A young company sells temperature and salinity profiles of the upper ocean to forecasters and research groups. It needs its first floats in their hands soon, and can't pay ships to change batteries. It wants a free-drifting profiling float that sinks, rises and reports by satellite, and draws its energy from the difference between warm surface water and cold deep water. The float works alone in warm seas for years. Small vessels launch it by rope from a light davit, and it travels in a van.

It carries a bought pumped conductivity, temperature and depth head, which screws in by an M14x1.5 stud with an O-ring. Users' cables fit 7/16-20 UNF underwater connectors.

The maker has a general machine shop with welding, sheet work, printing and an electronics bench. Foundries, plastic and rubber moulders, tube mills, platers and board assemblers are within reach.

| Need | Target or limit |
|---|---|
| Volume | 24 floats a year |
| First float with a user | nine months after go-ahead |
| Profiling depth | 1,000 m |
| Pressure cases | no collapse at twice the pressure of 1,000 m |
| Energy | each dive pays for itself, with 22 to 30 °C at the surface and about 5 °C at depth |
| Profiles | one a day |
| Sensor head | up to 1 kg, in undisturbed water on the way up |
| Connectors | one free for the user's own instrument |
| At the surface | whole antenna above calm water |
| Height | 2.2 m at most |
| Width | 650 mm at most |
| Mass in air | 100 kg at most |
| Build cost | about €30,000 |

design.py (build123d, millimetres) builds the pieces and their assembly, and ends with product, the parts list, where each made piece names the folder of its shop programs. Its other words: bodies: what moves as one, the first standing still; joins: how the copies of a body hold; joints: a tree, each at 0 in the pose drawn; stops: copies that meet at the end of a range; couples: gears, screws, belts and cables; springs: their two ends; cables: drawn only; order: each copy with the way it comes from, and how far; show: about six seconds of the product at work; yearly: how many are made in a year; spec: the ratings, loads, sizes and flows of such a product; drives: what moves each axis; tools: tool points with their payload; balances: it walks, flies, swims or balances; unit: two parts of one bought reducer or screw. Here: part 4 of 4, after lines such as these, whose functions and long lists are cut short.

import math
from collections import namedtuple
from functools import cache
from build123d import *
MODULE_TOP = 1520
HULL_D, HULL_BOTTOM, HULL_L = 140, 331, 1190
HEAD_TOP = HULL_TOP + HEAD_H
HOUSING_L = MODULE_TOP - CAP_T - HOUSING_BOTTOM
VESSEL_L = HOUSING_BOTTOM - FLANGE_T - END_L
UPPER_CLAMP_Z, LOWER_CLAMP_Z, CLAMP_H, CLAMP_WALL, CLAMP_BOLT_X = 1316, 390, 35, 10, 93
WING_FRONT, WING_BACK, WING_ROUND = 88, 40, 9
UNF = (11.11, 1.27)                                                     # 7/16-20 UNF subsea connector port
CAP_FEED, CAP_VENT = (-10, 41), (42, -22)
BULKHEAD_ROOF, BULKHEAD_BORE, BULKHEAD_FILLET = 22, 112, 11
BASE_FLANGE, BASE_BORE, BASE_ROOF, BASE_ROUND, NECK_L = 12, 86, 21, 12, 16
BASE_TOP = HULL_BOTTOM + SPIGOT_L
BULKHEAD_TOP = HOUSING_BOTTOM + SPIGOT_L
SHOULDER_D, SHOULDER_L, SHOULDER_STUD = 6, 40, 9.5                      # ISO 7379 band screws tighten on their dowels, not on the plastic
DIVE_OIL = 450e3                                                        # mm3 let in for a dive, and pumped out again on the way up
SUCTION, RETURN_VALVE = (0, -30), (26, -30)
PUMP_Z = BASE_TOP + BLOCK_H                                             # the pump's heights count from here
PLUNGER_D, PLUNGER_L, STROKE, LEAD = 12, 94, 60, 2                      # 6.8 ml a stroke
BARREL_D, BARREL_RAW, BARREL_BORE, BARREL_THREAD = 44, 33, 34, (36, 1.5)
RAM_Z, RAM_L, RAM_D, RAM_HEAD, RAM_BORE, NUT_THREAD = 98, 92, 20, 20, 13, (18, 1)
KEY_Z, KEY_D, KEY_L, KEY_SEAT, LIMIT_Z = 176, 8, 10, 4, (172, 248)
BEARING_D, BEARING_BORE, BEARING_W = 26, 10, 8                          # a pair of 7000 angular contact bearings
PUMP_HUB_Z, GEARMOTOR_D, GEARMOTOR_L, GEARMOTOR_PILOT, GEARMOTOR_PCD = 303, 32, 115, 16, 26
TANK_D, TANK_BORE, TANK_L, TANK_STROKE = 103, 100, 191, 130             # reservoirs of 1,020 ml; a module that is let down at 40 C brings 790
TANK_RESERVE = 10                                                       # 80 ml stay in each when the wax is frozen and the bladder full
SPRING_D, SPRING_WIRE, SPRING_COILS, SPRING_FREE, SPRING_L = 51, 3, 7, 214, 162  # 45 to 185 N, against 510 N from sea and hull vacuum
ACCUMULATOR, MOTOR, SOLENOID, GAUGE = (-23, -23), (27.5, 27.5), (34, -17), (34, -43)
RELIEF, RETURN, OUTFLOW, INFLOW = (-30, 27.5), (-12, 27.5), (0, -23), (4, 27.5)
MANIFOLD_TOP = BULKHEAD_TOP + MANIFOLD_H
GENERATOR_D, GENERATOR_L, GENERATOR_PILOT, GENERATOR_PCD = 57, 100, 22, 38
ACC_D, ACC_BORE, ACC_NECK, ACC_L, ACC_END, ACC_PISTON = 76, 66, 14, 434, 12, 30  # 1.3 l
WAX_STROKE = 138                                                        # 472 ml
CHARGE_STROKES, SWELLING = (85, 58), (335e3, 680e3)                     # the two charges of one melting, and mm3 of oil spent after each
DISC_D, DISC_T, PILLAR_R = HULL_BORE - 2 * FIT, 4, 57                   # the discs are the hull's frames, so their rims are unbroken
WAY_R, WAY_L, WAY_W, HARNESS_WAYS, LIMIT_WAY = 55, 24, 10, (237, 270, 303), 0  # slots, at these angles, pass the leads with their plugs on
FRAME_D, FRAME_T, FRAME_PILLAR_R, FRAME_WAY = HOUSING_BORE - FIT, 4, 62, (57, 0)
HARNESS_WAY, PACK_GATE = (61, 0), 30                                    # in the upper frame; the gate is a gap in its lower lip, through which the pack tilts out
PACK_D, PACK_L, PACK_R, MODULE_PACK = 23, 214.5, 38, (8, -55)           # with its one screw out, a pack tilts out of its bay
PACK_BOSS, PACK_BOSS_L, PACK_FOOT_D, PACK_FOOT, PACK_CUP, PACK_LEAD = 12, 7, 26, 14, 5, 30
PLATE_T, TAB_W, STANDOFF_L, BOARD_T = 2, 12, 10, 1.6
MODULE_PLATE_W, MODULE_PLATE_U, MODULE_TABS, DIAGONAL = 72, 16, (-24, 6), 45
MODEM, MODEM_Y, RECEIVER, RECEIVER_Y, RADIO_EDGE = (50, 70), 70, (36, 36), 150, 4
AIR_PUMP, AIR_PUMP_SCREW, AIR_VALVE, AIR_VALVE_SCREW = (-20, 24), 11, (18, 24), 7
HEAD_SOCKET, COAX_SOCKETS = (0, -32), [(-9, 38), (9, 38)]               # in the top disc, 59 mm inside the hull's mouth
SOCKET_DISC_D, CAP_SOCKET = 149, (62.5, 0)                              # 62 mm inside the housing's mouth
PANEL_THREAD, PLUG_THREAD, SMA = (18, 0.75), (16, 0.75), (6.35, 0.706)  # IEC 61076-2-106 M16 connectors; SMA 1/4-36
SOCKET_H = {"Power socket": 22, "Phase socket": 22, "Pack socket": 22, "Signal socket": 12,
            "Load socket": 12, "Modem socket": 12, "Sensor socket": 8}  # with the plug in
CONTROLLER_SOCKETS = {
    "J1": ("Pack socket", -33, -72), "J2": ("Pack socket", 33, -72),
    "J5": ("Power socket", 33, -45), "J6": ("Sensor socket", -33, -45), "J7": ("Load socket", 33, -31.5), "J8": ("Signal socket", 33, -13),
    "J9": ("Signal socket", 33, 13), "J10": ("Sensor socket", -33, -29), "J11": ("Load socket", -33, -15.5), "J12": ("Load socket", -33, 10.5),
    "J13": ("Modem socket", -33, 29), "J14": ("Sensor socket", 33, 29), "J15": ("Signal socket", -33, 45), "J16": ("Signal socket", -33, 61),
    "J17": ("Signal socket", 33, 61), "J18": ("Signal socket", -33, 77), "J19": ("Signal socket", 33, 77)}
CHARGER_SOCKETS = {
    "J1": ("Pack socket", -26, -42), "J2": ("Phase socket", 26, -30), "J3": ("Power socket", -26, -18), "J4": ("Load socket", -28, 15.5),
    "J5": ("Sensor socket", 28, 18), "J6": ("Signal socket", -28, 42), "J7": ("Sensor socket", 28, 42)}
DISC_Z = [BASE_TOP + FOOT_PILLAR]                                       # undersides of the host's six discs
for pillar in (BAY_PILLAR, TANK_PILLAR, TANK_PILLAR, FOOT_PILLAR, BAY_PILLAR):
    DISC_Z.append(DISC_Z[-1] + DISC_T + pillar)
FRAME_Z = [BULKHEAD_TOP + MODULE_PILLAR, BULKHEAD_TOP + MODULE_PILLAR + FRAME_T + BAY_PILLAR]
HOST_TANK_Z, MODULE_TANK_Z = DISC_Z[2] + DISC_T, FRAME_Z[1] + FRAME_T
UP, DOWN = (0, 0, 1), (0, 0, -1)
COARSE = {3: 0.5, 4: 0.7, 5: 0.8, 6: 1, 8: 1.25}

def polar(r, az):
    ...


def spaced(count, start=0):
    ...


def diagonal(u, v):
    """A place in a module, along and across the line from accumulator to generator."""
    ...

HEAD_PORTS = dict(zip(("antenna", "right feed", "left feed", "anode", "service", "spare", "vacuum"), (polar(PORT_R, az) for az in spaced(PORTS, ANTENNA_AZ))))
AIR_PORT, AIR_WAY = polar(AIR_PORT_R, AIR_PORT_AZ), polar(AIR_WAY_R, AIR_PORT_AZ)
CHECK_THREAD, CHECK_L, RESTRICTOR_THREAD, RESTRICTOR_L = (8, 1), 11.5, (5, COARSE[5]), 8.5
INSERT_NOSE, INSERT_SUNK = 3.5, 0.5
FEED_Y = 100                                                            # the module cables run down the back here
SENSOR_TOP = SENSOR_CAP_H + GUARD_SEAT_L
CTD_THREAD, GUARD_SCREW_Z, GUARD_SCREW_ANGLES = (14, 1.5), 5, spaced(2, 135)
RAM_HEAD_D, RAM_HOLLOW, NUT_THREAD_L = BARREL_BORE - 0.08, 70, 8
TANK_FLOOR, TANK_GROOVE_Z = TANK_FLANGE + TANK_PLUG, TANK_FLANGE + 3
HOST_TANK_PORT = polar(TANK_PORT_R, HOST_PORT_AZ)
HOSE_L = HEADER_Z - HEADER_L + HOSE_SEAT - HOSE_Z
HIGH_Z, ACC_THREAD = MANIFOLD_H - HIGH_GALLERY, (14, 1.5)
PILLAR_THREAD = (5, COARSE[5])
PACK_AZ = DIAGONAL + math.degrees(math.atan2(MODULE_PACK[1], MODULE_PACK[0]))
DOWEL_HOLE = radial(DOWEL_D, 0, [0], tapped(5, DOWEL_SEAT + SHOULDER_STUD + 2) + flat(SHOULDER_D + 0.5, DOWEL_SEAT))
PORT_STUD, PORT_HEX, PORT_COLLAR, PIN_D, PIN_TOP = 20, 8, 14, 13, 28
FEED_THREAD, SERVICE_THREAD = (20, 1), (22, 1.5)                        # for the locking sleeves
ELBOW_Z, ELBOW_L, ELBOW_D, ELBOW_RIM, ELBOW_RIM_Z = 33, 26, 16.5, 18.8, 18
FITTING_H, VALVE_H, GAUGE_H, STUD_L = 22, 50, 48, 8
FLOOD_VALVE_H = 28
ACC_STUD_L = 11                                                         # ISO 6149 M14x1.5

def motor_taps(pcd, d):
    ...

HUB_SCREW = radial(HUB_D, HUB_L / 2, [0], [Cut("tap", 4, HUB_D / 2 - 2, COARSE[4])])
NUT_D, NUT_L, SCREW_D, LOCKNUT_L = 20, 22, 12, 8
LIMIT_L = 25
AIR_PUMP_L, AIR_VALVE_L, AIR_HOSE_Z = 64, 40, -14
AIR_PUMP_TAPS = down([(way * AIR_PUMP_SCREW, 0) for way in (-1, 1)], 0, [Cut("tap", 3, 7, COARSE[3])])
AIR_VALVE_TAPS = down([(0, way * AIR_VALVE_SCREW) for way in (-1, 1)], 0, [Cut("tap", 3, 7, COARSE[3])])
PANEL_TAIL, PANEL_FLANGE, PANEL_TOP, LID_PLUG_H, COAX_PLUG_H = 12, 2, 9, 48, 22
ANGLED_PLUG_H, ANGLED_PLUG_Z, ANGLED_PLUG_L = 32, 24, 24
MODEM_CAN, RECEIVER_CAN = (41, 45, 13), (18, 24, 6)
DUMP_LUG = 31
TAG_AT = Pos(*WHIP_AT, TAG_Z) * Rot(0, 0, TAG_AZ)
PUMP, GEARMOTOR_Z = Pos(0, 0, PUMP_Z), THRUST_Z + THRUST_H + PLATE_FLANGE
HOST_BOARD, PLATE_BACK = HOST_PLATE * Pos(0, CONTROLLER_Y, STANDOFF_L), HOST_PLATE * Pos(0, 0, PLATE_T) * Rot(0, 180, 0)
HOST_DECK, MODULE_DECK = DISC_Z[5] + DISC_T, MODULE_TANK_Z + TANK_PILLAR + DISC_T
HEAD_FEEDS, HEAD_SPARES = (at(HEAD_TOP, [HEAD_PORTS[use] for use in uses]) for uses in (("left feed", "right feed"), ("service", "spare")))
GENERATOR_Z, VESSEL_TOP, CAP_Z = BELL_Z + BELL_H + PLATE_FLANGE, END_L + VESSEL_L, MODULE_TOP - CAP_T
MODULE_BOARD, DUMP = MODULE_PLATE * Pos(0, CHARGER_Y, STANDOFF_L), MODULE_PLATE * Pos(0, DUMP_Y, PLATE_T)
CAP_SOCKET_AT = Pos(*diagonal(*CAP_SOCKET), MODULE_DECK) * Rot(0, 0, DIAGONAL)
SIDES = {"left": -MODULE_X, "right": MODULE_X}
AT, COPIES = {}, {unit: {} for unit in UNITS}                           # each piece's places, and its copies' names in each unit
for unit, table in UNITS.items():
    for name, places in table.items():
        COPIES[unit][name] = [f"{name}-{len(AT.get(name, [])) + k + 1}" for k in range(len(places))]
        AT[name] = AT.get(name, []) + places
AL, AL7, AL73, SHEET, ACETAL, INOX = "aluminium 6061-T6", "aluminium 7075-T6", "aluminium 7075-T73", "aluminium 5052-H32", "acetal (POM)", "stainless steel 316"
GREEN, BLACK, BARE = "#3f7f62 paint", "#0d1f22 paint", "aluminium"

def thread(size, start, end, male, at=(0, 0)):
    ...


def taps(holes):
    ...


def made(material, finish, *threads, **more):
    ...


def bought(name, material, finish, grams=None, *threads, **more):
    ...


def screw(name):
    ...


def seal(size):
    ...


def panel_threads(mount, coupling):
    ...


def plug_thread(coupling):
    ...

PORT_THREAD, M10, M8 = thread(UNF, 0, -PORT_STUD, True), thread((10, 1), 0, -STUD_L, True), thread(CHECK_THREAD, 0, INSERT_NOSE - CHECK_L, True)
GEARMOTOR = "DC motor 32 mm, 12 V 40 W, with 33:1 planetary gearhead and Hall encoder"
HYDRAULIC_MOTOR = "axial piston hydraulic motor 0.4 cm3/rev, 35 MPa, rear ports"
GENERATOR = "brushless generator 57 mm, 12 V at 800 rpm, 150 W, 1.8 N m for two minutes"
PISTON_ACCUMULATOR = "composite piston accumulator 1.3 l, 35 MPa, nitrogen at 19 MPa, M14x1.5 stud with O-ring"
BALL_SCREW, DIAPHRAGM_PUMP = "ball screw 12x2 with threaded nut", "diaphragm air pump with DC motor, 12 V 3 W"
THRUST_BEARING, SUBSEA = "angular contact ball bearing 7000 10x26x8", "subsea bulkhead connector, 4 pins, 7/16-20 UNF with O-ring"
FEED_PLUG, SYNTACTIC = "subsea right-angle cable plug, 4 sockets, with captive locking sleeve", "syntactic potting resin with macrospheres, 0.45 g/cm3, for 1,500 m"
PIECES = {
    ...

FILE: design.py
    **{f"{level} {name}": made(plastic, "#10282a plastic") for name, plastic in (("saddle", "HDPE"), ("band", ACETAL)) for level in ("Upper", "Lower")},
    "Hull collar": made("ABS", "#10282a plastic"), "Cross dowel": made(INOX, "blackened steel", *taps(DOWEL_HOLE)),
    **{name: made(INOX, "stainless steel") for name in ("Strap", "Upper spacer", "Lower spacer")},
    **{name: made("rubber EPDM", "black rubber") for name in ("Hull liner", "Housing liner", "Vessel liner")},

    "CTD": bought("pumped CTD sensor, 2000 dbar, 12 V 0.3 W, with O-ring", "titanium grade 2", "black plastic", 420, thread(CTD_THREAD, 0, -11.5, True)),
    "Antenna": bought("potted GNSS and satellite whip antenna, 7/16-20 UNF with O-ring", "PA6", "#14262a plastic", 90, PORT_THREAD),
    "Antenna tie": bought("cable tie 4 mm", "PA6", "white plastic", 1, flexible=True), "Tag ring": bought("tie wire 1.6 mm", INOX, "stainless steel", 0.8),
    "Connector": bought(SUBSEA, "titanium grade 2", "stainless steel", 35, PORT_THREAD),
    "Feed connector": bought(f"{SUBSEA}, M20x1 collar", "titanium grade 2", "stainless steel", 35, PORT_THREAD, thread(FEED_THREAD, PORT_HEX, PORT_COLLAR, True)),
    "Service connector": bought(f"{SUBSEA}, threaded for a locking sleeve", "titanium grade 2", "stainless steel", 35, PORT_THREAD, thread(SERVICE_THREAD, PORT_HEX, PORT_COLLAR, True)),
    "Cable plug": bought(FEED_PLUG, "rubber CR", "black rubber", 18), "Plug sleeve": bought(FEED_PLUG, ACETAL, "black plastic", 3.5, thread(FEED_THREAD, PORT_HEX + 1, ELBOW_RIM_Z - 2, False)),
    "Head dummy plug": bought("subsea dummy plug, short stem", "rubber CR", "black rubber", 18), "Module dummy plug": bought("subsea dummy plug, long stem", "rubber CR", "black rubber", 20),
    "Locking sleeve": bought("subsea locking sleeve", ACETAL, "#f2511e plastic", 45, thread(SERVICE_THREAD, PORT_HEX, PORT_COLLAR, False)),
    "Vacuum plug": bought("vacuum plug 7/16-20 UNF with O-ring, relieving at 70 kPa", INOX, "stainless steel", 11, thread(UNF, 0, -12, True)),
    "Vent valve": bought("subsea vent valve 7/16-20 UNF with O-ring", INOX, "stainless steel", 26, thread(UNF, 0, -12, True)),
    "Head anode": bought("zinc anode 14x16 with M6 stud", "zinc", "#5d6f6c paint", 19, thread((6, COARSE[6]), 0, -8, True)),
    "Module anode": bought("zinc anode 38x7 with M6 stud", "zinc", "zinc", 57, thread((6, COARSE[6]), 0, -8, True)),
    "Check valve": bought("screw-in check valve M8x1 with nose seal, 50 MPa, forward flow (socket to nose), opening at 2 kPa", INOX, "stainless steel", 3, M8),
    "Outflow valve": bought("screw-in check valve M8x1 with nose seal, 50 MPa, reverse flow (nose to socket), opening at 2 kPa", INOX, "stainless steel", 3, M8),
    # It meters the returning oil: 1.3 ml/s at the surface, 19 ml/s at 1,000 m.
    "Restrictor": bought("screw-in restrictor M5, 0.5 mm, with screen", INOX, "stainless steel", 1, thread(RESTRICTOR_THREAD, 0, INSERT_NOSE - RESTRICTOR_L, True)),
    "Filter": bought("sintered oil filter M8x1", INOX, "stainless steel", 16, thread(CHECK_THREAD, 0, -5, True)),
    "Tube fitting": bought("compression fitting 6 mm to M10x1, with seal", INOX, "stainless steel", 24, M10),
    "Solenoid valve": bought("solenoid seat valve cartridge M10x1 with O-rings, 35 MPa, 12 V 10 W", "steel C45", "black plastic", 140, M10),
    "Relief valve": bought("relief valve cartridge M10x1 with O-rings, set to 27 MPa, with unloading knob", "steel C45", "zinc steel", 45, M10),  # opened by hand, it lets vessel and accumulator down
    # It guards an overfilled reservoir, and drips onto the bulkhead, far below board and pack.
    "Overflow valve": bought("relief valve M10x1 with O-ring, opening at 0.3 MPa", INOX, "stainless steel", 16, M10),
    "Burst plug": bought("burst disc plug M10x1 with O-ring and back-pressure support, bursting at 32 MPa", INOX, "stainless steel", 8, M10),
    "Pressure sensor": bought("pressure sensor 40 MPa, M10x1 with O-ring, 3.3 V", INOX, "stainless steel", 45, M10),
    "Fill valve": bought("fill and bleed valve M10x1 with O-ring", INOX, "stainless steel", 12, M10),
    "Gallery plug": bought("sealing plug M6 with O-ring, 40 MPa", INOX, "stainless steel", 3, thread((6, COARSE[6]), 0, -6, True)),
    "Air screen": bought("sintered screen plug M3", INOX, "stainless steel", 0.2, thread((3, COARSE[3]), 0, -4, True)),
    "Oil screen": bought("sintered screen plug M6", INOX, "stainless steel", 0.6, thread((6, COARSE[6]), 0, -4, True)),
    "Flood valve": bought("floating-ball check valve M5 with seal and 3 mm hose barb, 35 MPa", INOX, "stainless steel", 12, thread(PILLAR_THREAD, 0, -5, True)),
    "Clamp guard": bought("self-amalgamating tape 15 mm", "rubber EPDM", "black rubber", 7),
    "Accumulator": bought(PISTON_ACCUMULATOR, AL7, "#1d4f9c paint", 1450, thread(ACC_THREAD, 0, -ACC_STUD_L, True)), "Accumulator piston": bought(PISTON_ACCUMULATOR, AL7, BARE, 160),
    # The graphite raises its conductivity from 0.2 to about 2 W/m K: a vessel freezes in 4 hours at depth and melts in 3.
    "Wax": bought("paraffin charge with 5% expanded graphite, melting at 10 C", "wax", "#4a4a48 plastic", 5345),
    "Foot foam": bought(SYNTACTIC, "epoxy", "#d9d6c8 plastic", 2650), "End foam": bought(SYNTACTIC, "epoxy", GREEN, 428),
    "Gearmotor": bought(GEARMOTOR, "steel C45", "black paint", 390, *taps(motor_taps(GEARMOTOR_PCD, 3))), "Gearmotor shaft": bought(GEARMOTOR, "steel C45", "steel", 20),
    "Generator": bought(GENERATOR, AL, "black paint", 990, *taps(motor_taps(GENERATOR_PCD, 4))), "Generator rotor": bought(GENERATOR, "steel C45", "steel", 40),
    "Hydraulic motor": bought(HYDRAULIC_MOTOR, AL7, "#2f8a5a paint", 410), "Hydraulic motor shaft": bought(HYDRAULIC_MOTOR, "alloy steel 42CrMo4", "steel", 22),
    "Coupling hub": bought("jaw coupling hub 25 mm, bore 8", AL, BARE, 15, *taps(HUB_SCREW)), "Coupling spider": bought("jaw coupling spider 25 mm, 92 Shore A", "TPU", "red plastic", 3),
    "Ball screw": bought(BALL_SCREW, "bearing steel 100Cr6", "steel", 100, thread((10, 1), 2 * BEARING_W, 2 * BEARING_W + LOCKNUT_L + 2, True)),
    "Ball nut": bought(BALL_SCREW, "bearing steel 100Cr6", "steel", 40, thread(NUT_THREAD, 0, 1 - NUT_THREAD_L, True)),
    "Bearing inner ring": bought(THRUST_BEARING, "bearing steel 100Cr6", "steel", 6), "Bearing outer ring": bought(THRUST_BEARING, "bearing steel 100Cr6", "steel", 13),
    "Bearing nut": bought("bearing lock nut M10x1", "steel C45", "blackened steel", 6, thread((10, 1), 0, LOCKNUT_L, False)),
    "Circlip": bought("circlip DIN 472 26x1.2", "spring steel", "blackened steel", 1.5, flexible=True),
    "Rod seal": bought("PTFE rod seal 12x18x4.5 with NBR energiser", "rubber NBR", "#8a6d3b rubber", 1.5),
    "Limit switch": bought("inductive limit switch M5x0.5, 12 V, sensing 1.5 mm on all metals", INOX, "stainless steel", 5, thread((5, 0.5), 0, 4.6, True)),
    "Level sensor": bought("optical distance sensor M12x1, 3.3 V", "PBT-GF30", "black plastic", 12, thread((12, 1), 0, -8, True)),
    "Breather": bought("breather plug M12x1", "PA6", "black plastic", 4, thread((12, 1), 0, -7, True)),
    "Air pump": bought(DIAPHRAGM_PUMP, "PPS-GF40", "black plastic", 60, *taps(AIR_PUMP_TAPS)), "Air pump rotor": bought(DIAPHRAGM_PUMP, "steel C45", "steel", 12),
    "Air valve": bought("3/2 solenoid air valve 12 V 1 W", "PPS-GF40", "grey plastic", 30, *taps(AIR_VALVE_TAPS)),
    "Battery pack": bought("lithium-ion pack 3S 21700, 10.8 V 4.5 Ah, 13.5 A charge, with protection and thermistor", "PVC", "#2a62b8 plastic", 220),
    "Modem": bought("Iridium satellite modem module 5 V 1 W, with bursts of 1.5 A", "FR4", "zinc steel", 40), "Receiver": bought("GNSS receiver module 3.3 V 0.1 W", "FR4", "zinc steel", 9),
    "Dump resistor": bought("aluminium-clad resistor 1.2 ohm 50 W", AL, "gold", 32),
    "Power socket": bought("keyed terminal header 5.08 mm, 2 poles, 16 A, with its plug", "PA6 V0", "#3c9c58 plastic", 4),
    "Phase socket": bought("keyed terminal header 5.08 mm, 3 poles, 16 A, with its plug", "PA6 V0", "#3c9c58 plastic", 6),
    "Pack socket": bought("keyed terminal header 5.08 mm, 3 poles, 16 A, coded for a pack, with its plug", "PA6 V0", "black plastic", 6),
    "Signal socket": bought("JST XH header, 4 poles, 3 A, with its keyed plug", "PA6 V0", "white plastic", 1),
    "Load socket": bought("JST XH header, 2 poles, 3 A, with its keyed plug", "PA6 V0", "white plastic", 0.6),
    "Modem socket": bought("JST XH header, 5 poles, 3 A, with its keyed plug", "PA6 V0", "white plastic", 1.2),
    "Sensor socket": bought("JST PH header, 4 poles, 2 A, with its keyed plug", "PA6 V0", "white plastic", 0.5),
    "Head socket": bought("keyed panel socket M16, 24 poles, 1 A", "brass C360", "nickel", 14, *panel_threads(PANEL_THREAD, PLUG_THREAD)),
    "Cap socket": bought("keyed panel socket M16, 8 poles, 5 A", "brass C360", "nickel", 14, *panel_threads(PANEL_THREAD, PLUG_THREAD)),
    "Head plug": bought("keyed cable plug M16, 24 poles, 1 A", "PA6 V0", "black plastic", 18, plug_thread(PLUG_THREAD)),
    "Cap plug": bought("keyed right-angle cable plug M16, 8 poles, 5 A", "PA6 V0", "black plastic", 18, plug_thread(PLUG_THREAD)),
    "Socket nut": bought("panel nut M18x0.75", "brass C360", "nickel", 3, thread(PANEL_THREAD, 0, 3, False)),
    "Coax socket": bought("SMA bulkhead socket", "brass C360", "gold", 5, *panel_threads(SMA, SMA)), "Coax plug": bought("SMA cable plug", "brass C360", "gold", 4, plug_thread(SMA)),
    "Coax nut": bought("SMA panel nut 1/4-36", "brass C360", "gold", 0.6, thread(SMA, 0, 3, False)),
    "Oil bladder clamp": bought("stepless ear clamp 99 mm, crimped", INOX, "stainless steel", 14, flexible=True), "Air bladder clamp": bought("stepless ear clamp 115 mm, crimped", INOX, "stainless steel", 16, flexible=True),
    "Crimp ring": bought("crimp ring 51 mm", INOX, "stainless steel", 6), "Backup ring": bought("split PTFE backup ring 120x125.5x1.4", "PTFE", "white plastic", 3, flexible=True),
    "Cable clip": bought("rubber-lined stainless cable clip 7 mm for an M8 bolt", INOX, "stainless steel", 9), "Grommet": bought("grommet for a 9 mm hole in a 4 mm wall", "rubber NBR", "black rubber", 0.4),
    "Harness grommet": bought("grommet for a 16 mm hole in a 4 mm wall", "rubber NBR", "black rubber", 1), "Frame grommet": bought("grommet for a 22 mm hole in a 4 mm wall", "rubber NBR", "black rubber", 1),
    "Hull seal": seal("125x3.5"), "Housing seal": seal("146x3.5"), "Vessel seal": seal("120x3.5"), "Rim seal": seal("139x2.5"), "Header seal": seal("68x2"), "Reservoir seal": seal("94x3.5"),
    "Sensor cap seal": seal("19x2"), "Cylinder seal": seal("19x2"), "Port seal": seal("9x2"), "Motor seal": seal("6x2"),
    "Closure screw": screw("ISO10642 M4x10"), "Housing screw": screw("ISO7380 M4x10"), "Header screw": screw("ISO4762 M4x10"), "Core screw": screw("ISO4762 M5x12"),
    "Plate screw": screw("ISO10642 M3x8"), "Sensor cap screw": screw("ISO4762 M4x30"), "Block screw": screw("ISO4762 M5x50"),
    "Manifold screw": screw("ISO4762 M5x40"), "Motor screw": screw("ISO4762 M4x70"), "Key screw": screw("ISO4762 M4x16"), "Gearmotor screw": screw("ISO4762 M3x10"),
    "Generator screw": screw("ISO4762 M4x12"), "Chassis screw": screw("ISO4762 M5x12"), "Upper bolt": screw("ISO4762 M8x200"),
    "Lower bolt": screw("ISO4762 M8x180"), "Guard screw": screw("ISO7380 M3x8"), "Unit screw": screw("ISO7380 M3x10"), "Board screw": screw("ISO7380 M3x6"),
    "Foot screw": screw("ISO7380 M4x14"), "Trim screw": screw("ISO7380 M5x30"), "Strap screw": screw("ISO7380 M5x16"), "Pack screw": screw("ISO4762 M4x12"),
    "Resistor screw": screw("ISO7380 M3x10"), "Resistor nut": screw("ISO10511 M3"),
    "Hub screw": screw("ISO4026 M4x8"), "Clamp nut": screw("ISO7040 M8"), "Pillar nut": screw("ISO7040 M5"),
    "Trim nut": screw("ISO7040 M5"), "Barrel shim": bought("shim rings DIN 988 36x45, stacked to suit", "spring steel", "steel", 4.5),
    "Clamp washer": bought("large washer ISO 7093 8.4x24x2", INOX, "stainless steel", 6.3),
    "Band screw": bought("shoulder screw ISO 7379 6x40, M5", INOX, "stainless steel", 13, thread(PILLAR_THREAD, -SHOULDER_L, -SHOULDER_L - SHOULDER_STUD, True)),
    "Standoff": {"bought": "STANDOFF M3x10"},
}
for name, piece in PIECES.items():
    if "bought" not in piece:
        piece["folder"] = name.lower().replace(" ", "_")


# ---------------------------------------------------------------- bodies, joints and joins
def of(unit, *names):
    """The copies of these pieces in a unit; (name, k, ...) picks some of them."""
    return [copy for name in names for copy in (COPIES[unit].get(name, []) if isinstance(name, str) else [COPIES[unit][name[0]][k] for k in name[1:]])]


def one(unit, name, k=0):
    return COPIES[unit][name][k]


def place_of(copy):
    name, _, number = copy.rpartition("-")
    return AT[name][int(number) - 1]


def point(place, *local):
    return [round(v, 3) for v in (place * Pos(*local)).position]


def heading(place, *local):
    return [round(v, 5) for v in (place * Pos(*local)).position - place.position]


def pairs(first, second, how):
    return [[a, b, how] for a, b in zip(first, second * len(first) if len(second) == 1 else second)]


def upright(name, kind, copy, **more):
    return {"name": name, "type": kind, "on": "frame", "moves": name, "at": point(place_of(copy), 0, 0, 0), "axis": UP, **more}


COUPLING = ("Coupling hub", "Coupling spider", "Hub screw")
TANK_RANGE = [-TANK_RESERVE, TANK_STROKE - TANK_RESERVE]
TANKS = {"host": "oil level", **{side: f"reservoir {side}" for side in SIDES}}
BODIES = {"frame": of("host", "Hull"), "pump": of("host", "Plunger", "Ram", "Ram key", "Key screw", "Ball nut"),
          "pump screw": of("host", "Ball screw", "Bearing inner ring", "Bearing nut", *COUPLING, "Gearmotor shaft"), "air pump": of("host", "Air pump rotor"),
          **{tank: of(unit, "Reservoir piston", ("Reservoir seal", 1)) for unit, tank in TANKS.items()},
          **{f"wax {side}": of(side, "Accumulator piston") for side in SIDES},
          **{f"generator {side}": of(side, "Hydraulic motor shaft", *COUPLING, "Generator rotor") for side in SIDES}}
JOINTS = [upright("pump", "slide", "Ram-1", range=[0, STROKE]), upright("pump screw", "hinge", "Ball screw-1"), upright("air pump", "hinge", "Air pump rotor-1"),
          *[upright(tank, "slide", one(unit, "Reservoir piston"), range=TANK_RANGE, holds_by="load") for unit, tank in TANKS.items()],
          # The wax moves these pistons through the oil, and its swelling, not the longer bore, ends their travel
          *[upright(f"wax {side}", "slide", one(side, "Accumulator piston"), range=[0, WAX_STROKE], holds_by="load") for side in SIDES],
          *[upright(f"generator {side}", "hinge", one(side, "Hydraulic motor shaft")) for side in SIDES]]
STOPS = [*[{"joint": "pump", "at": end, "between": ["Ram key-1", "Barrel-1"]} for end in (0, STROKE)],
         *[{"joint": tank, "at": end, "between": of(unit, "Reservoir piston", stop)} for unit, tank in TANKS.items() for end, stop in zip(TANK_RANGE, ("Reservoir base", "Reservoir lid"))],
         *[{"joint": f"wax {side}", "at": 0, "between": of(side, "Accumulator piston", "Accumulator")} for side in SIDES]]
SPRINGS = [{"copy": one(unit, "Reservoir spring"), "from": [tank, point(place_of(one(unit, "Reservoir spring")), 0, 0, 0)],
            "to": ["frame", point(place_of(one(unit, "Reservoir spring")), 0, 0, SPRING_L)]} for unit, tank in TANKS.items()]

# Threads that turn, shake or lie deep inside (plunger, ball nut, gland, barrel, bearing nut, set screws, pillars, bungs) get thread-locker.
JOINS = [["Oil bladder clamp-1", "Oil bladder-1", "clamp"], ["Oil bladder-1", "Base-1", "crimp"], ["Air bladder clamp-1", "Air bladder-1", "clamp"], ["Air bladder-1", "Base-1", "crimp"],
         ["Antenna tie-1", "Antenna-1", "tie"], ["Tag ring-1", "Antenna-1", "tie"], ["Tag ring-1", "Tag-1", "linked"],
         ["Foot foam-1", "Foot cover-1", "glue"], *pairs(of("host", "Hull collar"), of("host", "Hull"), "glue"),
         *pairs(of("host", "Cable plug", "Head dummy plug"), of("host", "Feed connector", "Connector"), "press"),
         *pairs(of("host", "Tube fitting"), of("host", "Suction line"), "crimp"), *pairs(of("host", "Standoff"), of("host", "Controller plate"), "press"),
         *pairs(of("host", *SOCKET_H), of("host", "Controller board"), "solder")]
for side in SIDES:
    JOINS += [*pairs(of(side, "Cable plug", "Module dummy plug"), of(side, "Feed connector", "Service connector"), "press"), *pairs(of(side, "Tube fitting"), of(side, "Return line"), "crimp"),
              *pairs(of(side, "Crimp ring"), of(side, "Oil hose"), "crimp"), *[[*of(side, "Oil hose", end), "crimp"] for end in ("Bung", "Hose header")], [*of(side, "End foam", "End cap"), "glue"],
              *pairs(of(side, "Standoff"), of(side, "Charger plate"), "press"), *pairs(of(side, *SOCKET_H), of(side, "Charge board"), "solder")]
for unit in TANKS:
    JOINS += pairs(of(unit, "Battery pack"), of(unit, "Pack foot"), "glue")
for level, shell in (("upper", "Housing"), ("lower", "Vessel")):
    liners, saddles, bands = of(level, f"{shell} liner"), of(level, f"{level.title()} saddle"), of(level, f"{level.title()} band")
    JOINS += [*pairs(saddles, of(level, "Hull liner"), "clamp"), *pairs(bands, liners, "clamp"), *pairs(liners, of("right", shell) + of("left", shell), "clamp")]


# ---------------------------------------------------------------- order of assembly
# The wax is weighed in molten, under vacuum, through the burst plug's port. Leads are plugged in as their units are fitted, and each oil circuit is filled under vacuum and bled
# before its housing goes on; the hull is then drawn down to 50 kPa. These steps move no piece and are left out
def put(copies, way=UP, travel=40, **more):
    return [{"put": copies, "from": list(way), "travel": travel, **more}]


def first(copies):
    return [{"put": copies}]

def driven(copies, travel=30):
    """Each comes along its own axis, as a screw does."""
    ways = {}
    for copy in copies:
        ways.setdefault(tuple(heading(place_of(copy), 0, 0, 1)), []).append(copy)
    return [step for way, alike in ways.items() for step in put(alike, way, travel)]


def in_place(copies, how):
    return [{"put": [copy], "in_place": how} for copy in copies]


def aside(name, steps, way=UP, travel=100):
    return [{"group": name, "steps": steps}, *put([f"@{name}"], way, travel)]


def hub_steps(unit, k):
    return put(of(unit, ("Coupling hub", k)), DOWN if k else UP) + driven(of(unit, ("Hub screw", k)), 12)


def reservoir_steps(unit):
    c = lambda *names: of(unit, *names)
    piston = first(c("Reservoir piston")) + in_place(c(("Reservoir seal", 1)), "opened")
    return aside(f"{unit} reservoir", first(c("Reservoir base")) + in_place(c(("Reservoir seal", 0)), "opened") + driven(c(("Tube fitting", 1), ("Fill valve", -1))) + put(c("Reservoir tube"))
                 + aside(f"{unit} piston", piston, UP, 170) + put(c("Reservoir spring"), UP, 170) + put(c("Reservoir lid")), UP, 60)


def pack_steps(unit):
    return [step for foot, pack in zip(of(unit, "Pack foot"), of(unit, "Battery pack")) for step in aside(f"{pack} with foot".lower(), first([foot]) + driven([pack]), UP, 240)]


def tilted_pack_steps(side, lean=9):
    """The pack's peg is set into its hole, and its foot swings in through the upper frame's gate."""
    foot, pack = of(side, "Pack foot", "Battery pack")
    peg, (dx, dy) = point(place_of(pack), 0, 0, PACK_L + PACK_BOSS_L - FRAME_T / 2), polar(PACK_FOOT_D / 3, PACK_AZ)
    swing = {"at": [peg[0] - dx, peg[1] - dy, peg[2]], "axis": [*polar(1, PACK_AZ + 90), 0], "angle": lean}
    (rise, out), away = polar(2 * PACK_BOSS_L, lean), [*polar(60, PACK_AZ), 0]
    return [{"group": f"{side} pack", "steps": first([foot]) + driven([pack])},
            {"put": [f"@{side} pack"], "turn": swing, "path": [[*polar(out, PACK_AZ), rise], away]},
            {"put": of(side, "Pack screw"), "path": [[0, 0, 20], away]}]


def board_steps(unit, plate, board):
    c = lambda *names: of(unit, *names)
    front = heading(place_of(c(plate)[0]), 0, 0, 1)
    stuffed = first(c(board)) + put(c(*SOCKET_H), front)
    steps = first(c(plate))
    for standoff in c("Standoff"):
        steps += put([standoff], heading(place_of(standoff), 0, 0, -1), 15)
    steps += aside(f"{unit} board", stuffed, front, 30) + driven(c("Modem", "Receiver", "Dump resistor"))
    return aside(f"{unit} plate", steps + driven(c("Board screw", "Resistor screw")) + driven(c("Resistor nut")), UP, 260)


def host_steps():
    c = lambda *names: of("host", *names)
    deck = first(c(("Board disc", 1))) + put(c("Head socket", "Coax socket")) + driven(c("Socket nut", "Coax nut"))
    block = first(c("Valve block")) + driven(c("Gallery plug", ("Check valve", 1))) + put(c("Port seal"), DOWN) + put(c("Cylinder seal"))
    cylinder = first(c("Pump cylinder")) + put(c("Rod seal")) + put(c("Gland"))
    thrust = first(c("Thrust housing"))
    for k in (1, 0):
        thrust += put(c(("Bearing outer ring", k), ("Bearing inner ring", k)), DOWN)
    motor = first(c("Gearmotor", "Gearmotor shaft")) + put(c("Motor plate"), DOWN) + driven(c("Gearmotor screw")) + hub_steps("host", 1)
    drive = (first(c("Ball screw", "Ball nut")) + put(c("Ram"), DOWN) + put(c("Plunger"), DOWN) + aside("thrust bearing", thrust + in_place(c("Circlip"), "opened"), UP, 70)
             + put(c("Bearing nut"), UP, 70) + put(c(("Coupling hub", 0)), UP, 60) + driven(c(("Hub screw", 0))) + put(c("Barrel"), DOWN, 290) + driven(c("Ram key"))
             + driven(c("Key screw")) + put(c("Coupling spider")) + aside("gearmotor", motor) + driven(c("Plate screw")))
    air = (first(c(("Board disc", 0))) + put(c("Air pump", "Air pump rotor"), DOWN) + put(c("Air valve"), DOWN) + driven(c("Unit screw")))
    sensors = (first(c("Sensor cap")) + in_place(c("Sensor cap seal"), "opened"))
    head = (first(c("Head")) + put(c("Damping ring"), DOWN) + in_place(c(("Hull seal", 2, 3)), "opened") + put(c("Connector", "Feed connector", "Vacuum plug", "Head anode", "Antenna"))
            + aside("sensor cap", sensors, UP, 320) + put(c("Sensor cap screw"), UP, 300) + put(c("CTD"), UP, 300) + put(c("Guard"), UP, 300) + driven(c("Guard screw"), 10)
            + in_place(c("Antenna tie"), "tied") + put(c("Tag"), heading(TAG_AT, 1, 0, 0)) + in_place(c("Tag ring"), "tied") + put(c("Head dummy plug")))
    for k in range(len(HEAD_FEEDS)):
        head += put(c(("Cable plug", k), ("Plug sleeve", k)))
    foot = first(c("Foot cover")) + in_place(c("Foot foam"), "poured")
    for weight in c("Trim weight"):
        foot += [{"put": [weight], "path": [heading(place_of(weight), 0, 0, WING_FRONT - 15), [0, 0, 150]]}]
    foot += driven(c("Trim screw"), 40) + [{"put": [nut], "path": [heading(place_of(nut), 0, 0, WING_FRONT - 35), [0, 0, 150]]} for nut in c("Trim nut")]
    return (first(c("Base")) + in_place(c(("Hull seal", 0, 1)), "opened") + driven(c(("Check valve", 0), "Restrictor", "Flood valve", "Air screen")) + put(c("Oil screen"), DOWN, 60)
            + aside("valve block", block) + put(c("Block screw"), UP, 60)
            + put(c(("Tube fitting", 0))) + put(c("Solenoid valve")) + aside("pump cylinder", cylinder) + put(c(("Foot pillar", 0, 1, 2))) + put(c("Battery floor")) + put(c(("Grommet", 0)))
            + put(c("Barrel shim")) + aside("pump drive", drive, UP, 120) + driven(c("Limit switch")) + put(c(("Bay pillar", 0, 1, 2))) + pack_steps("host") + put(c("Battery disc"), UP, 180) + driven(c("Pack screw"))
            + put(c(("Grommet", 1))) + put(c("Suction line"), UP, 460) + put(c(("Reservoir pillar", 0, 1, 2))) + put(c(("Reservoir disc", 0))) + put(c(("Grommet", 2)))
            + reservoir_steps("host") + put(c(("Reservoir pillar", 3, 4, 5))) + put(c(("Reservoir disc", 1))) + put(c(("Grommet", 3), "Level sensor"))
            + put(c(("Foot pillar", 3, 4, 5))) + aside("air system", air)
            + put(c(("Bay pillar", 3, 4, 5))) + board_steps("host", "Controller plate", "Controller board") + aside("host deck", deck) + put(c("Chassis screw"))
            + put(c("Oil bladder"), DOWN) + put(c("Oil bladder clamp"), DOWN, 130) + in_place(c("Clamp guard"), "wound") + put(c("Air bladder"), DOWN, 140) + put(c("Air bladder clamp"), DOWN, 180)
            + aside("hull", first(c("Hull")) + put(c("Hull collar"), UP, 240), UP, HULL_L)
            + put(c("Head plug", "Coax plug"), UP, 80) + aside("head", head) + driven(c("Closure screw")) + aside("foot", foot, DOWN, 220) + driven(c("Foot screw")))


def module_steps(side):
    c = lambda *names: of(side, *names)
    end = first(c("End cap")) + in_place(c("End foam"), "poured") + in_place(c(("Rim seal", 0), ("Backup ring", 0, 1), ("Vessel seal", 0, 1)), "opened")
    hose = (first(c("Hose header")) + put(c(("Module pillar", 4)), DOWN) + driven(c("Core screw"), 60) + put(c(("Module pillar", 5)), DOWN) + put(c("Bung"), DOWN)
            + put(c("Oil hose"), DOWN, HOSE_L) + put(c("Crimp ring"), DOWN, HOSE_L) + put(c("Header seal")))
    vessel = (first(c("Bulkhead")) + in_place(c(("Rim seal", 1), ("Backup ring", 2, 3), ("Vessel seal", 2, 3), ("Housing seal", 0, 1)), "opened") + put(c("Filter"), DOWN, 100)
              + put(c("Check valve", "Outflow valve")) + aside(f"{side} hose", hose, DOWN) + driven(c("Header screw"), 100) + put(c("Vessel"), DOWN, VESSEL_L)
              + aside(f"{side} end cap", end, DOWN) + in_place(c("Wax"), "poured") + driven(c("Burst plug")))
    manifold = first(c("Manifold")) + driven(c("Gallery plug", ("Fill valve", 0), "Overflow valve")) + put(c("Port seal"), DOWN) + put(c("Motor seal"))
    generator = first(c("Generator", "Generator rotor")) + put(c("Generator plate"), DOWN) + driven(c("Generator screw")) + hub_steps(side, 1)
    frame = first(c("Upper frame")) + put(c("Reservoir pillar")) + put(c("Pillar nut"), DOWN) + put(c("Harness grommet"))
    deck = first(c("Socket disc")) + put(c("Cap socket")) + driven(c("Socket nut"))
    cap = (first(c("Module cap")) + in_place(c(("Housing seal", 2, 3)), "opened") + put(c("Feed connector", "Service connector", "Vacuum plug", "Vent valve", "Module anode")) + put(c("Module dummy plug"))
           + put(c("Locking sleeve"), UP, 160) + put(c("Cable plug", "Plug sleeve")))
    return (vessel + aside(f"{side} manifold", manifold) + put(c("Manifold screw"), UP, 60)
            + put(c(("Tube fitting", 0))) + put(c("Return line"))   # its nut is tightened while the manifold's top is still bare
            + put(c("Relief valve")) + put(c("Pressure sensor")) + put(c("Solenoid valve"), UP, 80) + put(c("Hydraulic motor", "Hydraulic motor shaft"))
            + put(c("Bell")) + put(c("Motor screw"), UP, 130) + put(c(("Coupling hub", 0)), UP, 60) + driven(c(("Hub screw", 0))) + put(c("Coupling spider"))
            + aside(f"{side} generator", generator) + driven(c("Plate screw")) + put(c("Accumulator", "Accumulator piston"), UP, 240) + put(c(("Module pillar", 0, 1, 2, 3)))
            + put(c("Lower frame"), UP, 260) + put(c("Frame grommet")) + put(c("Bay pillar"))
            + board_steps(side, "Charger plate", "Charge board") + aside(f"{side} upper frame", frame) + put(c(("Chassis screw", 0, 1, 2, 3)), UP, 200)
            + reservoir_steps(side) + aside(f"{side} deck", deck) + put(c(("Chassis screw", 4, 5, 6), "Breather")) + tilted_pack_steps(side)
            + put(c("Housing"), UP, HOUSING_L) + put(c("Cap plug"), UP, 100) + aside(f"{side} cap", cap) + driven(c("Housing screw", "Closure screw"))
            + in_place([one(level, f"{shell} liner", int(side == "left")) for level, shell in (("upper", "Housing"), ("lower", "Vessel"))], "wound"))


def saddle_steps(level):
    c = lambda *names: of(level, *names)
    steps = in_place(c("Hull liner"), "wound")
    for saddle, way in zip(c(f"{level.title()} saddle"), (-1, 1)):
        steps += put([saddle], (0, way, 0), 100)
    return (steps + put(c(f"{level.title()} spacer"), (0, -1, 0), 200) + driven(c("Clamp washer", "Cross dowel")) + driven(c(f"{level.title()} bolt"), 210)
            + driven(c("Cable clip")) + driven(c("Clamp nut")) + driven(c("Strap")) + driven(c("Strap screw")))


ORDER = host_steps() + saddle_steps("upper") + saddle_steps("lower")
for k, (side, way) in enumerate((("right", 1), ("left", -1))):
    ORDER += aside(f"{side} module", module_steps(side), (way, 0, 0), 150)
    for level in ("upper", "lower"):
        ORDER += put(of(level, (f"{level.title()} band", k)), (way, 0, 0), 120) + driven(of(level, ("Band screw", 2 * k, 2 * k + 1)), 80)


# ---------------------------------------------------------------- cables
# Rails: VBAT 10.8 V in the host, two packs of 4.5 Ah behind a 5 A fuse, topped up at 0.25 A or less from each module's feed (2 A fuse);
#   3.3 V 0.25 A, always on only for processor, clock, memory and leak sensor. All else is switched, and each 10.8 V branch has a fuse of its own:
#   modem (1.5 A, to a 5 V 2 A step-down), CTD, spare port, limit switches, return valve (1.5 A), air valve (0.25 A), air pump (1 A);
#   and on 3.3 V the receiver, and encoder, level sensor and thermistors.
#   In each module: VBAT 10.8 V, one pack behind a 15 A fuse, charged at up to 11 A through the three-phase bridge and a shunt; 3.3 V 0.25 A, its sensors switched.
#   Asleep, the three boards take 50 uA together, 47 J a day.
# Controller: J1, J2 packs; J5 gearmotor (bridge Q4-Q7, limited to 3.2 A); J6 its encoder; J7 return valve (Q1, 0.9 A); J8, J9 limit switches;
#   J10 level sensor; J11 air valve (Q2); J12 air pump (Q3); J13 modem; J14 receiver; J15 service (no supply); J16 CTD; J17 spare port; J18, J19 module feeds.
# Charge board: J1 pack; J2 generator; J3 dump resistor (Q1, pulses of 10 A); J4 solenoid valve (Q2, 0.9 A, behind a 1.5 A fuse); J5 pressure sensor; J6 feed to the host; J7 service.
# Each supply has a plug of its own: XH with 2 poles for 10.8 V and a switched return (valves, air pump); XH with 4 for 10.8 V, ground and signals;
#   XH with 5 for the modem's 5 V; PH with 4 for 3.3 V, ground and signals.
# The leads of head and caps end in plugs just inside the tubes' mouths; their loops let a closure be lifted 110 mm to reach them.
# No brake or fan: shut valves hold the oil, and a low battery or a leak makes the controller pump the float up. A magnet on the hull switches it off.
def cable(d, finish, *stations):
    return {"d": d, "finish": finish, "through": [["frame", [round(v, 2) for v in spot], list(way)] for spot, way in stations]}


def outlet(board, table, ref):
    kind, x, y = table[ref]
    return point(board, x, y, BOARD_T + SOCKET_H[kind]), heading(board, 0, 0, 1)


def falling(spot, *heights):
    return [((*spot, z), DOWN) for z in heights]


def rising(spot, *heights):
    return [((*spot, z), UP) for z in heights]


def service_loop(start, end, r, x=0):
    """From a plug up to a port, by half a turn to a turn and a half round the tube's axis."""
    az, until = (math.degrees(math.atan2(spot[1], spot[0] - x)) for spot in (start, end))
    sweep, low, high = (until - az - 300) % 360 + 180, start[2] + 15, min(end[2], start[2] + 100) - 20
    turns = [(az + 60 + sweep * k / 6, low + (high - low) * k / 6) for k in range(7)]
    return [(start, UP), *[((x + polar(r, a)[0], polar(r, a)[1], z), (*polar(1, a + 90), 0)) for a, z in turns], (end, UP)]


def pack_lead(pack, az):
    """Where a lead runs into the side of a pack."""
    x, y, z = point(place_of(pack), 0, 0, PACK_LEAD)
    dx, dy = polar(PACK_D / 2, az)
    return (x + dx, y + dy, z), (*polar(-1, az), 0)


def host_cables():
    lanes = [az + 5 * (k - 1.5) for az in HARNESS_WAYS for k in range(4)]   # four leads lie side by side in each of the discs' slots
    lane = lambda k: polar(WAY_R, lanes[k])

    def descent(ref, k, until):
        start = outlet(HOST_BOARD, CONTROLLER_SOCKETS, ref)
        return [start, *falling(lane(k), start[0][2] - 24, until)]

    def ascent(ref, pole):                      # to the socket in the top disc
        start = outlet(HOST_BOARD, CONTROLLER_SOCKETS, ref)
        x, y, z = start[0]
        return [start, ((0.6 * x, pole[1], z + 10), (-math.copysign(0.7, x), 0, 0.7)), *rising(pole, HOST_DECK - PANEL_TAIL)]

    bay_top, motor_top, tail = DISC_Z[1] + DISC_T, PUMP_Z + GEARMOTOR_Z + GEARMOTOR_L, HEAD_TOP - PORT_STUD
    runs = [cable(4, "red rubber", *descent("J1", 0, bay_top - 8), pack_lead(one("host", "Battery pack", 1), 300)),
            cable(4, "red rubber", *descent("J2", 11, bay_top + 110), *falling(polar(WAY_R, LIMIT_WAY + 7), bay_top + 5, bay_top - 10), pack_lead(one("host", "Battery pack"), 315))]
    runs += [cable(d, finish, *descent(ref, k, motor_top + 25), ((*polar(GEARMOTOR_D / 2, lanes[k]), motor_top - 7), (*polar(-1, lanes[k]), 0)))
             for ref, k, d, finish in (("J5", 9, 4, "red rubber"), ("J6", 2, 3, "grey rubber"))]
    runs += [cable(3, "blue rubber", *descent("J7", 8, DISC_Z[0] - 2), ((RETURN_VALVE[0], RETURN_VALVE[1] - 15, PUMP_Z + VALVE_H - 20), (0, 1, 0)))]
    for ref, k, z, y in (("J8", 7, LIMIT_Z[0], 1.4), ("J9", 6, LIMIT_Z[1], -1.4)):
        runs += [cable(2.5, "grey rubber", *descent(ref, k, bay_top + 110), *falling((WAY_R - 2, y), bay_top + 5, PUMP_Z + z + 12),
                       ((BARREL_BORE / 2 + 0.4 + LIMIT_L, 0, PUMP_Z + z), (-1, 0, 0)))]
    air_z = DISC_Z[4]
    runs += [cable(3, "grey rubber", *descent("J10", 3, air_z - 40), *falling((0, 0), DISC_Z[3] + DISC_T + 38, DISC_Z[3] + DISC_T + 30)),
             cable(2.5, "blue rubber", *descent("J11", 4, air_z - 4), ((AIR_VALVE[0], AIR_VALVE[1] - 11, air_z - 30), (0, 1, 0))),
             cable(2.5, "blue rubber", *descent("J12", 5, air_z - 10), ((AIR_PUMP[0], AIR_PUMP[1] - 12, air_z - 55), (0, 1, 0)))]
    for ref, way, y, can in (("J13", -1, MODEM_Y, MODEM_CAN), ("J14", 1, RECEIVER_Y, RECEIVER_CAN)):
        start, end = outlet(HOST_BOARD, CONTROLLER_SOCKETS, ref), point(PLATE_BACK, -way * can[0] / 2, y, STANDOFF_L + BOARD_T + can[2] / 2)
        _, front, z = start[0]
        runs += [cable(3, "grey rubber", start, ((way * 38, front - 9, z - 8), (way * 0.53, 0, -0.85)), ((way * 43, front, z - 16), (0, 1, 0)),
                       ((way * 47, 8, z - 16), (0, 1, 0)), (end, (-way, 0, 0)))]
        top = point(PLATE_BACK, -way * 3, y + can[1] / 2, STANDOFF_L + BOARD_T + can[2] / 2)
        socket = COAX_SOCKETS[way > 0]
        runs += [cable(2.5, "black rubber", (top, UP), *rising(socket, top[2] + 40, HOST_DECK - PANEL_TAIL)),
                 cable(2.5, "black rubber", *service_loop((*socket, HOST_DECK + COAX_PLUG_H), (*HEAD_PORTS["antenna"], tail), 47.5 + 1.5 * way))]
    leads = (("J16", "yellow", None), ("J18", "orange", "left feed"), ("J15", "yellow", "service"), ("J17", "yellow", "spare"), ("J19", "orange", "right feed"))
    for k, ((ref, colour, use), az) in enumerate(zip(leads, spaced(len(leads), 110))):
        pole = [a + b for a, b in zip(HEAD_SOCKET, polar(4, az))]
        end = (*HEAD_PORTS[use], tail) if use else (0, 0, tail - 6)
        loop = service_loop((*pole, HOST_DECK + LID_PLUG_H), end, 28 + 3.5 * k) + ([] if use else rising((0, 0), HEAD_TOP + SENSOR_TOP - 11.5))
        runs += [cable(3, f"{colour} rubber", *ascent(ref, pole)), cable(3, f"{colour} rubber", *loop)]
    hose_z = air_z + AIR_HOSE_Z
    return runs + [cable(5, "clear", ((AIR_PUMP[0] + 19, AIR_PUMP[1], hose_z), (1, 0, 0)), ((AIR_VALVE[0] - 12, AIR_VALVE[1], hose_z), (1, 0, 0))),
                   cable(5, "clear", *falling(AIR_VALVE, air_z - AIR_VALVE_L - 6, air_z - AIR_VALVE_L - 20), *falling(AIR_WAY, DISC_Z[3] + 12, DISC_Z[2], DISC_Z[1], DISC_Z[0] - 2),
                         *falling(AIR_PORT, BASE_TOP + FLOOD_VALVE_H + 2, BASE_TOP + 13))]


def module_cables(side):
    x = SIDES[side]
    board, way = Pos(x, 0, 0) * MODULE_BOARD, math.copysign(1, x)
    shifted = lambda spot: (spot[0] + x, spot[1])
    lane = lambda u, v: shifted(diagonal(FRAME_WAY[0] + u, v))

    def descent(ref, u, v):
        start = outlet(board, CHARGER_SOCKETS, ref)
        return [start, *falling(lane(u, v), start[0][2] - 40, FRAME_Z[0] - 2)]

    generator_top, tail, charge = GENERATOR_Z + GENERATOR_L, MODULE_TOP - PORT_STUD, outlet(board, CHARGER_SOCKETS, "J1")
    runs = [cable(5, "black rubber", *descent("J2", 0, 6), *falling(lane(-3, 4), generator_top + 8, generator_top)),
            cable(5, "red rubber", charge, *rising(lane(-4, -33), charge[0][2] + 20), *rising(lane(-23, -36), charge[0][2] + 55), *rising(lane(-27, -48), charge[0][2] + 88),
                  pack_lead(one(side, "Battery pack"), DIAGONAL)),
            cable(3, "blue rubber", *descent("J4", 4, -2), *falling(shifted(diagonal(36, -38)), generator_top - 5, MANIFOLD_TOP + 110), *falling(shifted(SOLENOID), MANIFOLD_TOP + VALVE_H)),
            cable(3, "grey rubber", *descent("J5", -3, 0), *falling(shifted(diagonal(42, -35)), generator_top - 5, MANIFOLD_TOP + 190), *falling(shifted(GAUGE), MANIFOLD_TOP + 70, MANIFOLD_TOP + GAUGE_H))]
    start, front = outlet(board, CHARGER_SOCKETS, "J3")
    for end, v in ((-1, -22), (1, -16)):
        lug = point(Pos(x, 0, 0) * DUMP, end * DUMP_LUG, 0, 9)
        runs += [cable(2.5, "black rubber", (start, front), *falling(lane(3, v), start[2] - 18, lug[2] + 45), (lug, [-v for v in front]))]
    for ref, v, port in (("J6", -2, CAP_FEED), ("J7", 2, (0, 0))):
        start, pole = outlet(board, CHARGER_SOCKETS, ref), shifted(diagonal(CAP_SOCKET[0], v))
        plug = point(Pos(x, 0, 0) * CAP_SOCKET_AT, -ANGLED_PLUG_L, -v, ANGLED_PLUG_Z)
        coil = [((*shifted(polar(50 - v, az)), MODULE_DECK + 14), (*polar(1, az + 90), 0)) for az in range(180, 361, 45)]
        runs += [cable(3, "orange rubber", start, *rising(shifted(diagonal(HARNESS_WAY[0], v)), start[0][2] + 26, MODULE_TANK_Z + 10), *rising(pole, MODULE_DECK - PANEL_TAIL)),
                 cable(3, "orange rubber", (plug, heading(CAP_SOCKET_AT, -1, 0, 0)), *coil, ((*shifted(diagonal(22 - v, 0)), MODULE_DECK + 14), (*polar(1, DIAGONAL + 110), 0)),
                       *rising(shifted(port), tail))]
    head, feed, clip_z, bend = HEAD_PORTS[f"{side} feed"], shifted(CAP_FEED), UPPER_CLAMP_Z + 16, 28
    return runs + [cable(7, "black rubber", ((feed[0], feed[1] + ELBOW_L, MODULE_TOP + ELBOW_Z), (0, 1, 0)), *falling((feed[0], FEED_Y), MODULE_TOP + ELBOW_Z - 31, clip_z + bend),
                         ((feed[0] - way * bend, FEED_Y, clip_z), (-way, 0, 0)), ((head[0] + way * bend, FEED_Y, clip_z), (-way, 0, 0)),
                         *rising((head[0], FEED_Y), clip_z + bend, HEAD_TOP + ELBOW_Z - 35), ((head[0], head[1] + ELBOW_L, HEAD_TOP + ELBOW_Z), (0, -1, 0)))]


# ---------------------------------------------------------------- the product
def both(joint, value):
    return {f"{joint} {side}": value for side in SIDES}


DIVED, *SPENT = (oil / (math.pi / 4 * TANK_BORE ** 2) for oil in (DIVE_OIL, *SWELLING))   # how far a dive lifts the host's reservoir piston, and each discharge a module's
product = {
    "name": "Thermally recharged ocean profiling float",
    "yearly": 24,
    "pieces": PIECES, "bodies": BODIES, "joins": JOINS, "joints": JOINTS, "stops": STOPS, "springs": SPRINGS,
    "couples": [{"follows": "pump screw", "drive": "pump", "ratio": -360 / LEAD, "between": ["Ball screw-1", "Ball nut-1"], "unit": True}],
    # Pump: 1 N m from the gearmotor on a 2 mm lead at 90% gives 2,830 N; 20 MPa on the plunger and its seal's drag ask 2,360 N.
    # Generators: 0.4 cm3 at 90% gives 1.3 N m at the mean 22 MPa and 1.5 N m at 25.5. In a sea of 21 C a module swells by 680 ml, which are let down
    # in two runs of 50 s: from 25.5 to 19 MPa (7.1 kJ with real nitrogen and the squeeze of wax and oil), then from 22.5 to nothing (5.1 kJ).
    # At 48%, less 0.1 kJ for each valve, both modules yield 11.5 kJ, against 10.6 kJ for a dive to 1,000 m: 6.9 for the pump, 3 for the CTD,
    # and the rest for valves, air and radios. At 30 C they yield 12.5 kJ against 11.7, since the further 0.2 l are pumped above 300 m.
    "drives": [{"joint": "pump", "by": ["Gearmotor-1", "Gearmotor shaft-1"], "rated": 2830, "peak": 3050, "speed": 6},
               {"joint": "air pump", "by": ["Air pump-1", "Air pump rotor-1"], "rated": 0.006, "peak": 0.02, "speed": 18000},
               *[{"joint": f"generator {side}", "by": of(side, "Hydraulic motor", "Hydraulic motor shaft"), "rated": 1.3, "peak": 1.5, "speed": 6300} for side in SIDES]],
    "tools": [{"on": "Sensor cap-1", "at": [0, 0, HEAD_TOP + SENSOR_TOP], "payload_kg": 1}],
    "balances": True,  # it floats upright, its centre of buoyancy 67 mm above its centre of mass, or 57 mm with a 1 kg sensor head; ashore it lies in a cradle
    "cables": host_cables() + module_cables("left") + module_cables("right"),
    "order": ORDER,
    "show": [{"move": both("wax", CHARGE_STROKES[0]), "seconds": 0.8},                                               # the wax melts and charges the accumulators
             {"move": {**both("wax", 0), **both("generator", 720), **both("reservoir", SPENT[0])}, "seconds": 0.8},  # they empty through the generators
             {"move": both("wax", CHARGE_STROKES[1]), "seconds": 0.6},                                               # the rest of the wax charges them again
             {"move": {**both("wax", 0), **both("generator", 1440), **both("reservoir", SPENT[1])}, "seconds": 0.8},
             {"move": {"oil level": DIVED, **both("reservoir", 0)}, "seconds": 1},                                   # the float dives and the wax freezes
             {"move": {"pump": STROKE, "oil level": DIVED / 2}, "seconds": 0.9},                                     # the pump refills the bladder
             {"move": {"pump": 0, "oil level": 0}, "seconds": 0.9},
             {"move": {"air pump": 1080}, "seconds": 0.6}],                                                          # air lifts the antenna clear
    # It displaces 85.9 l, and 86.8 l with the oil bladder full. Of its 0.88 l, 0.14 make it neutral at 1,000 m, 0.48 in surface water of 22 C, and 0.7 at 30 C and salinity 34.
    # In the foot, trim plates make it up to 1 kg lighter, for a heavier sensor head, or 0.25 kg heavier; the last one is cut to suit.
    "spec": {"grams": 88500,
             "volts": 10.8, "ip": 68,
             "loads": [{"in": "Pump cylinder-1", "bar": 200}, *[{"in": copy, "bar": 270} for side in SIDES for copy in of(side, "Vessel")]],
             "flows": [{"of": "silicone oil", "bar": 0.4, "in": [*HOST_TANK_PORT, HOST_TANK_Z + TANK_FLOOR - 2], "out": [0, 0, BASE_TOP - BASE_ROOF + 2], "bore": 2.5},
                       *[{"of": "oil", "bar": 270, "in": [x + OUTFLOW[0], OUTFLOW[1], BULKHEAD_TOP - BULKHEAD_ROOF - 20],
                          "out": [x + ACCUMULATOR[0], ACCUMULATOR[1], MANIFOLD_TOP + ACC_NECK], "bore": 2.5} for x in SIDES.values()]],
             "work": [{"drive": "pump screw", "by": "motor", "out": "pump", "travel": STROKE, "newtons": 2360, "rated": 1000}]},
}
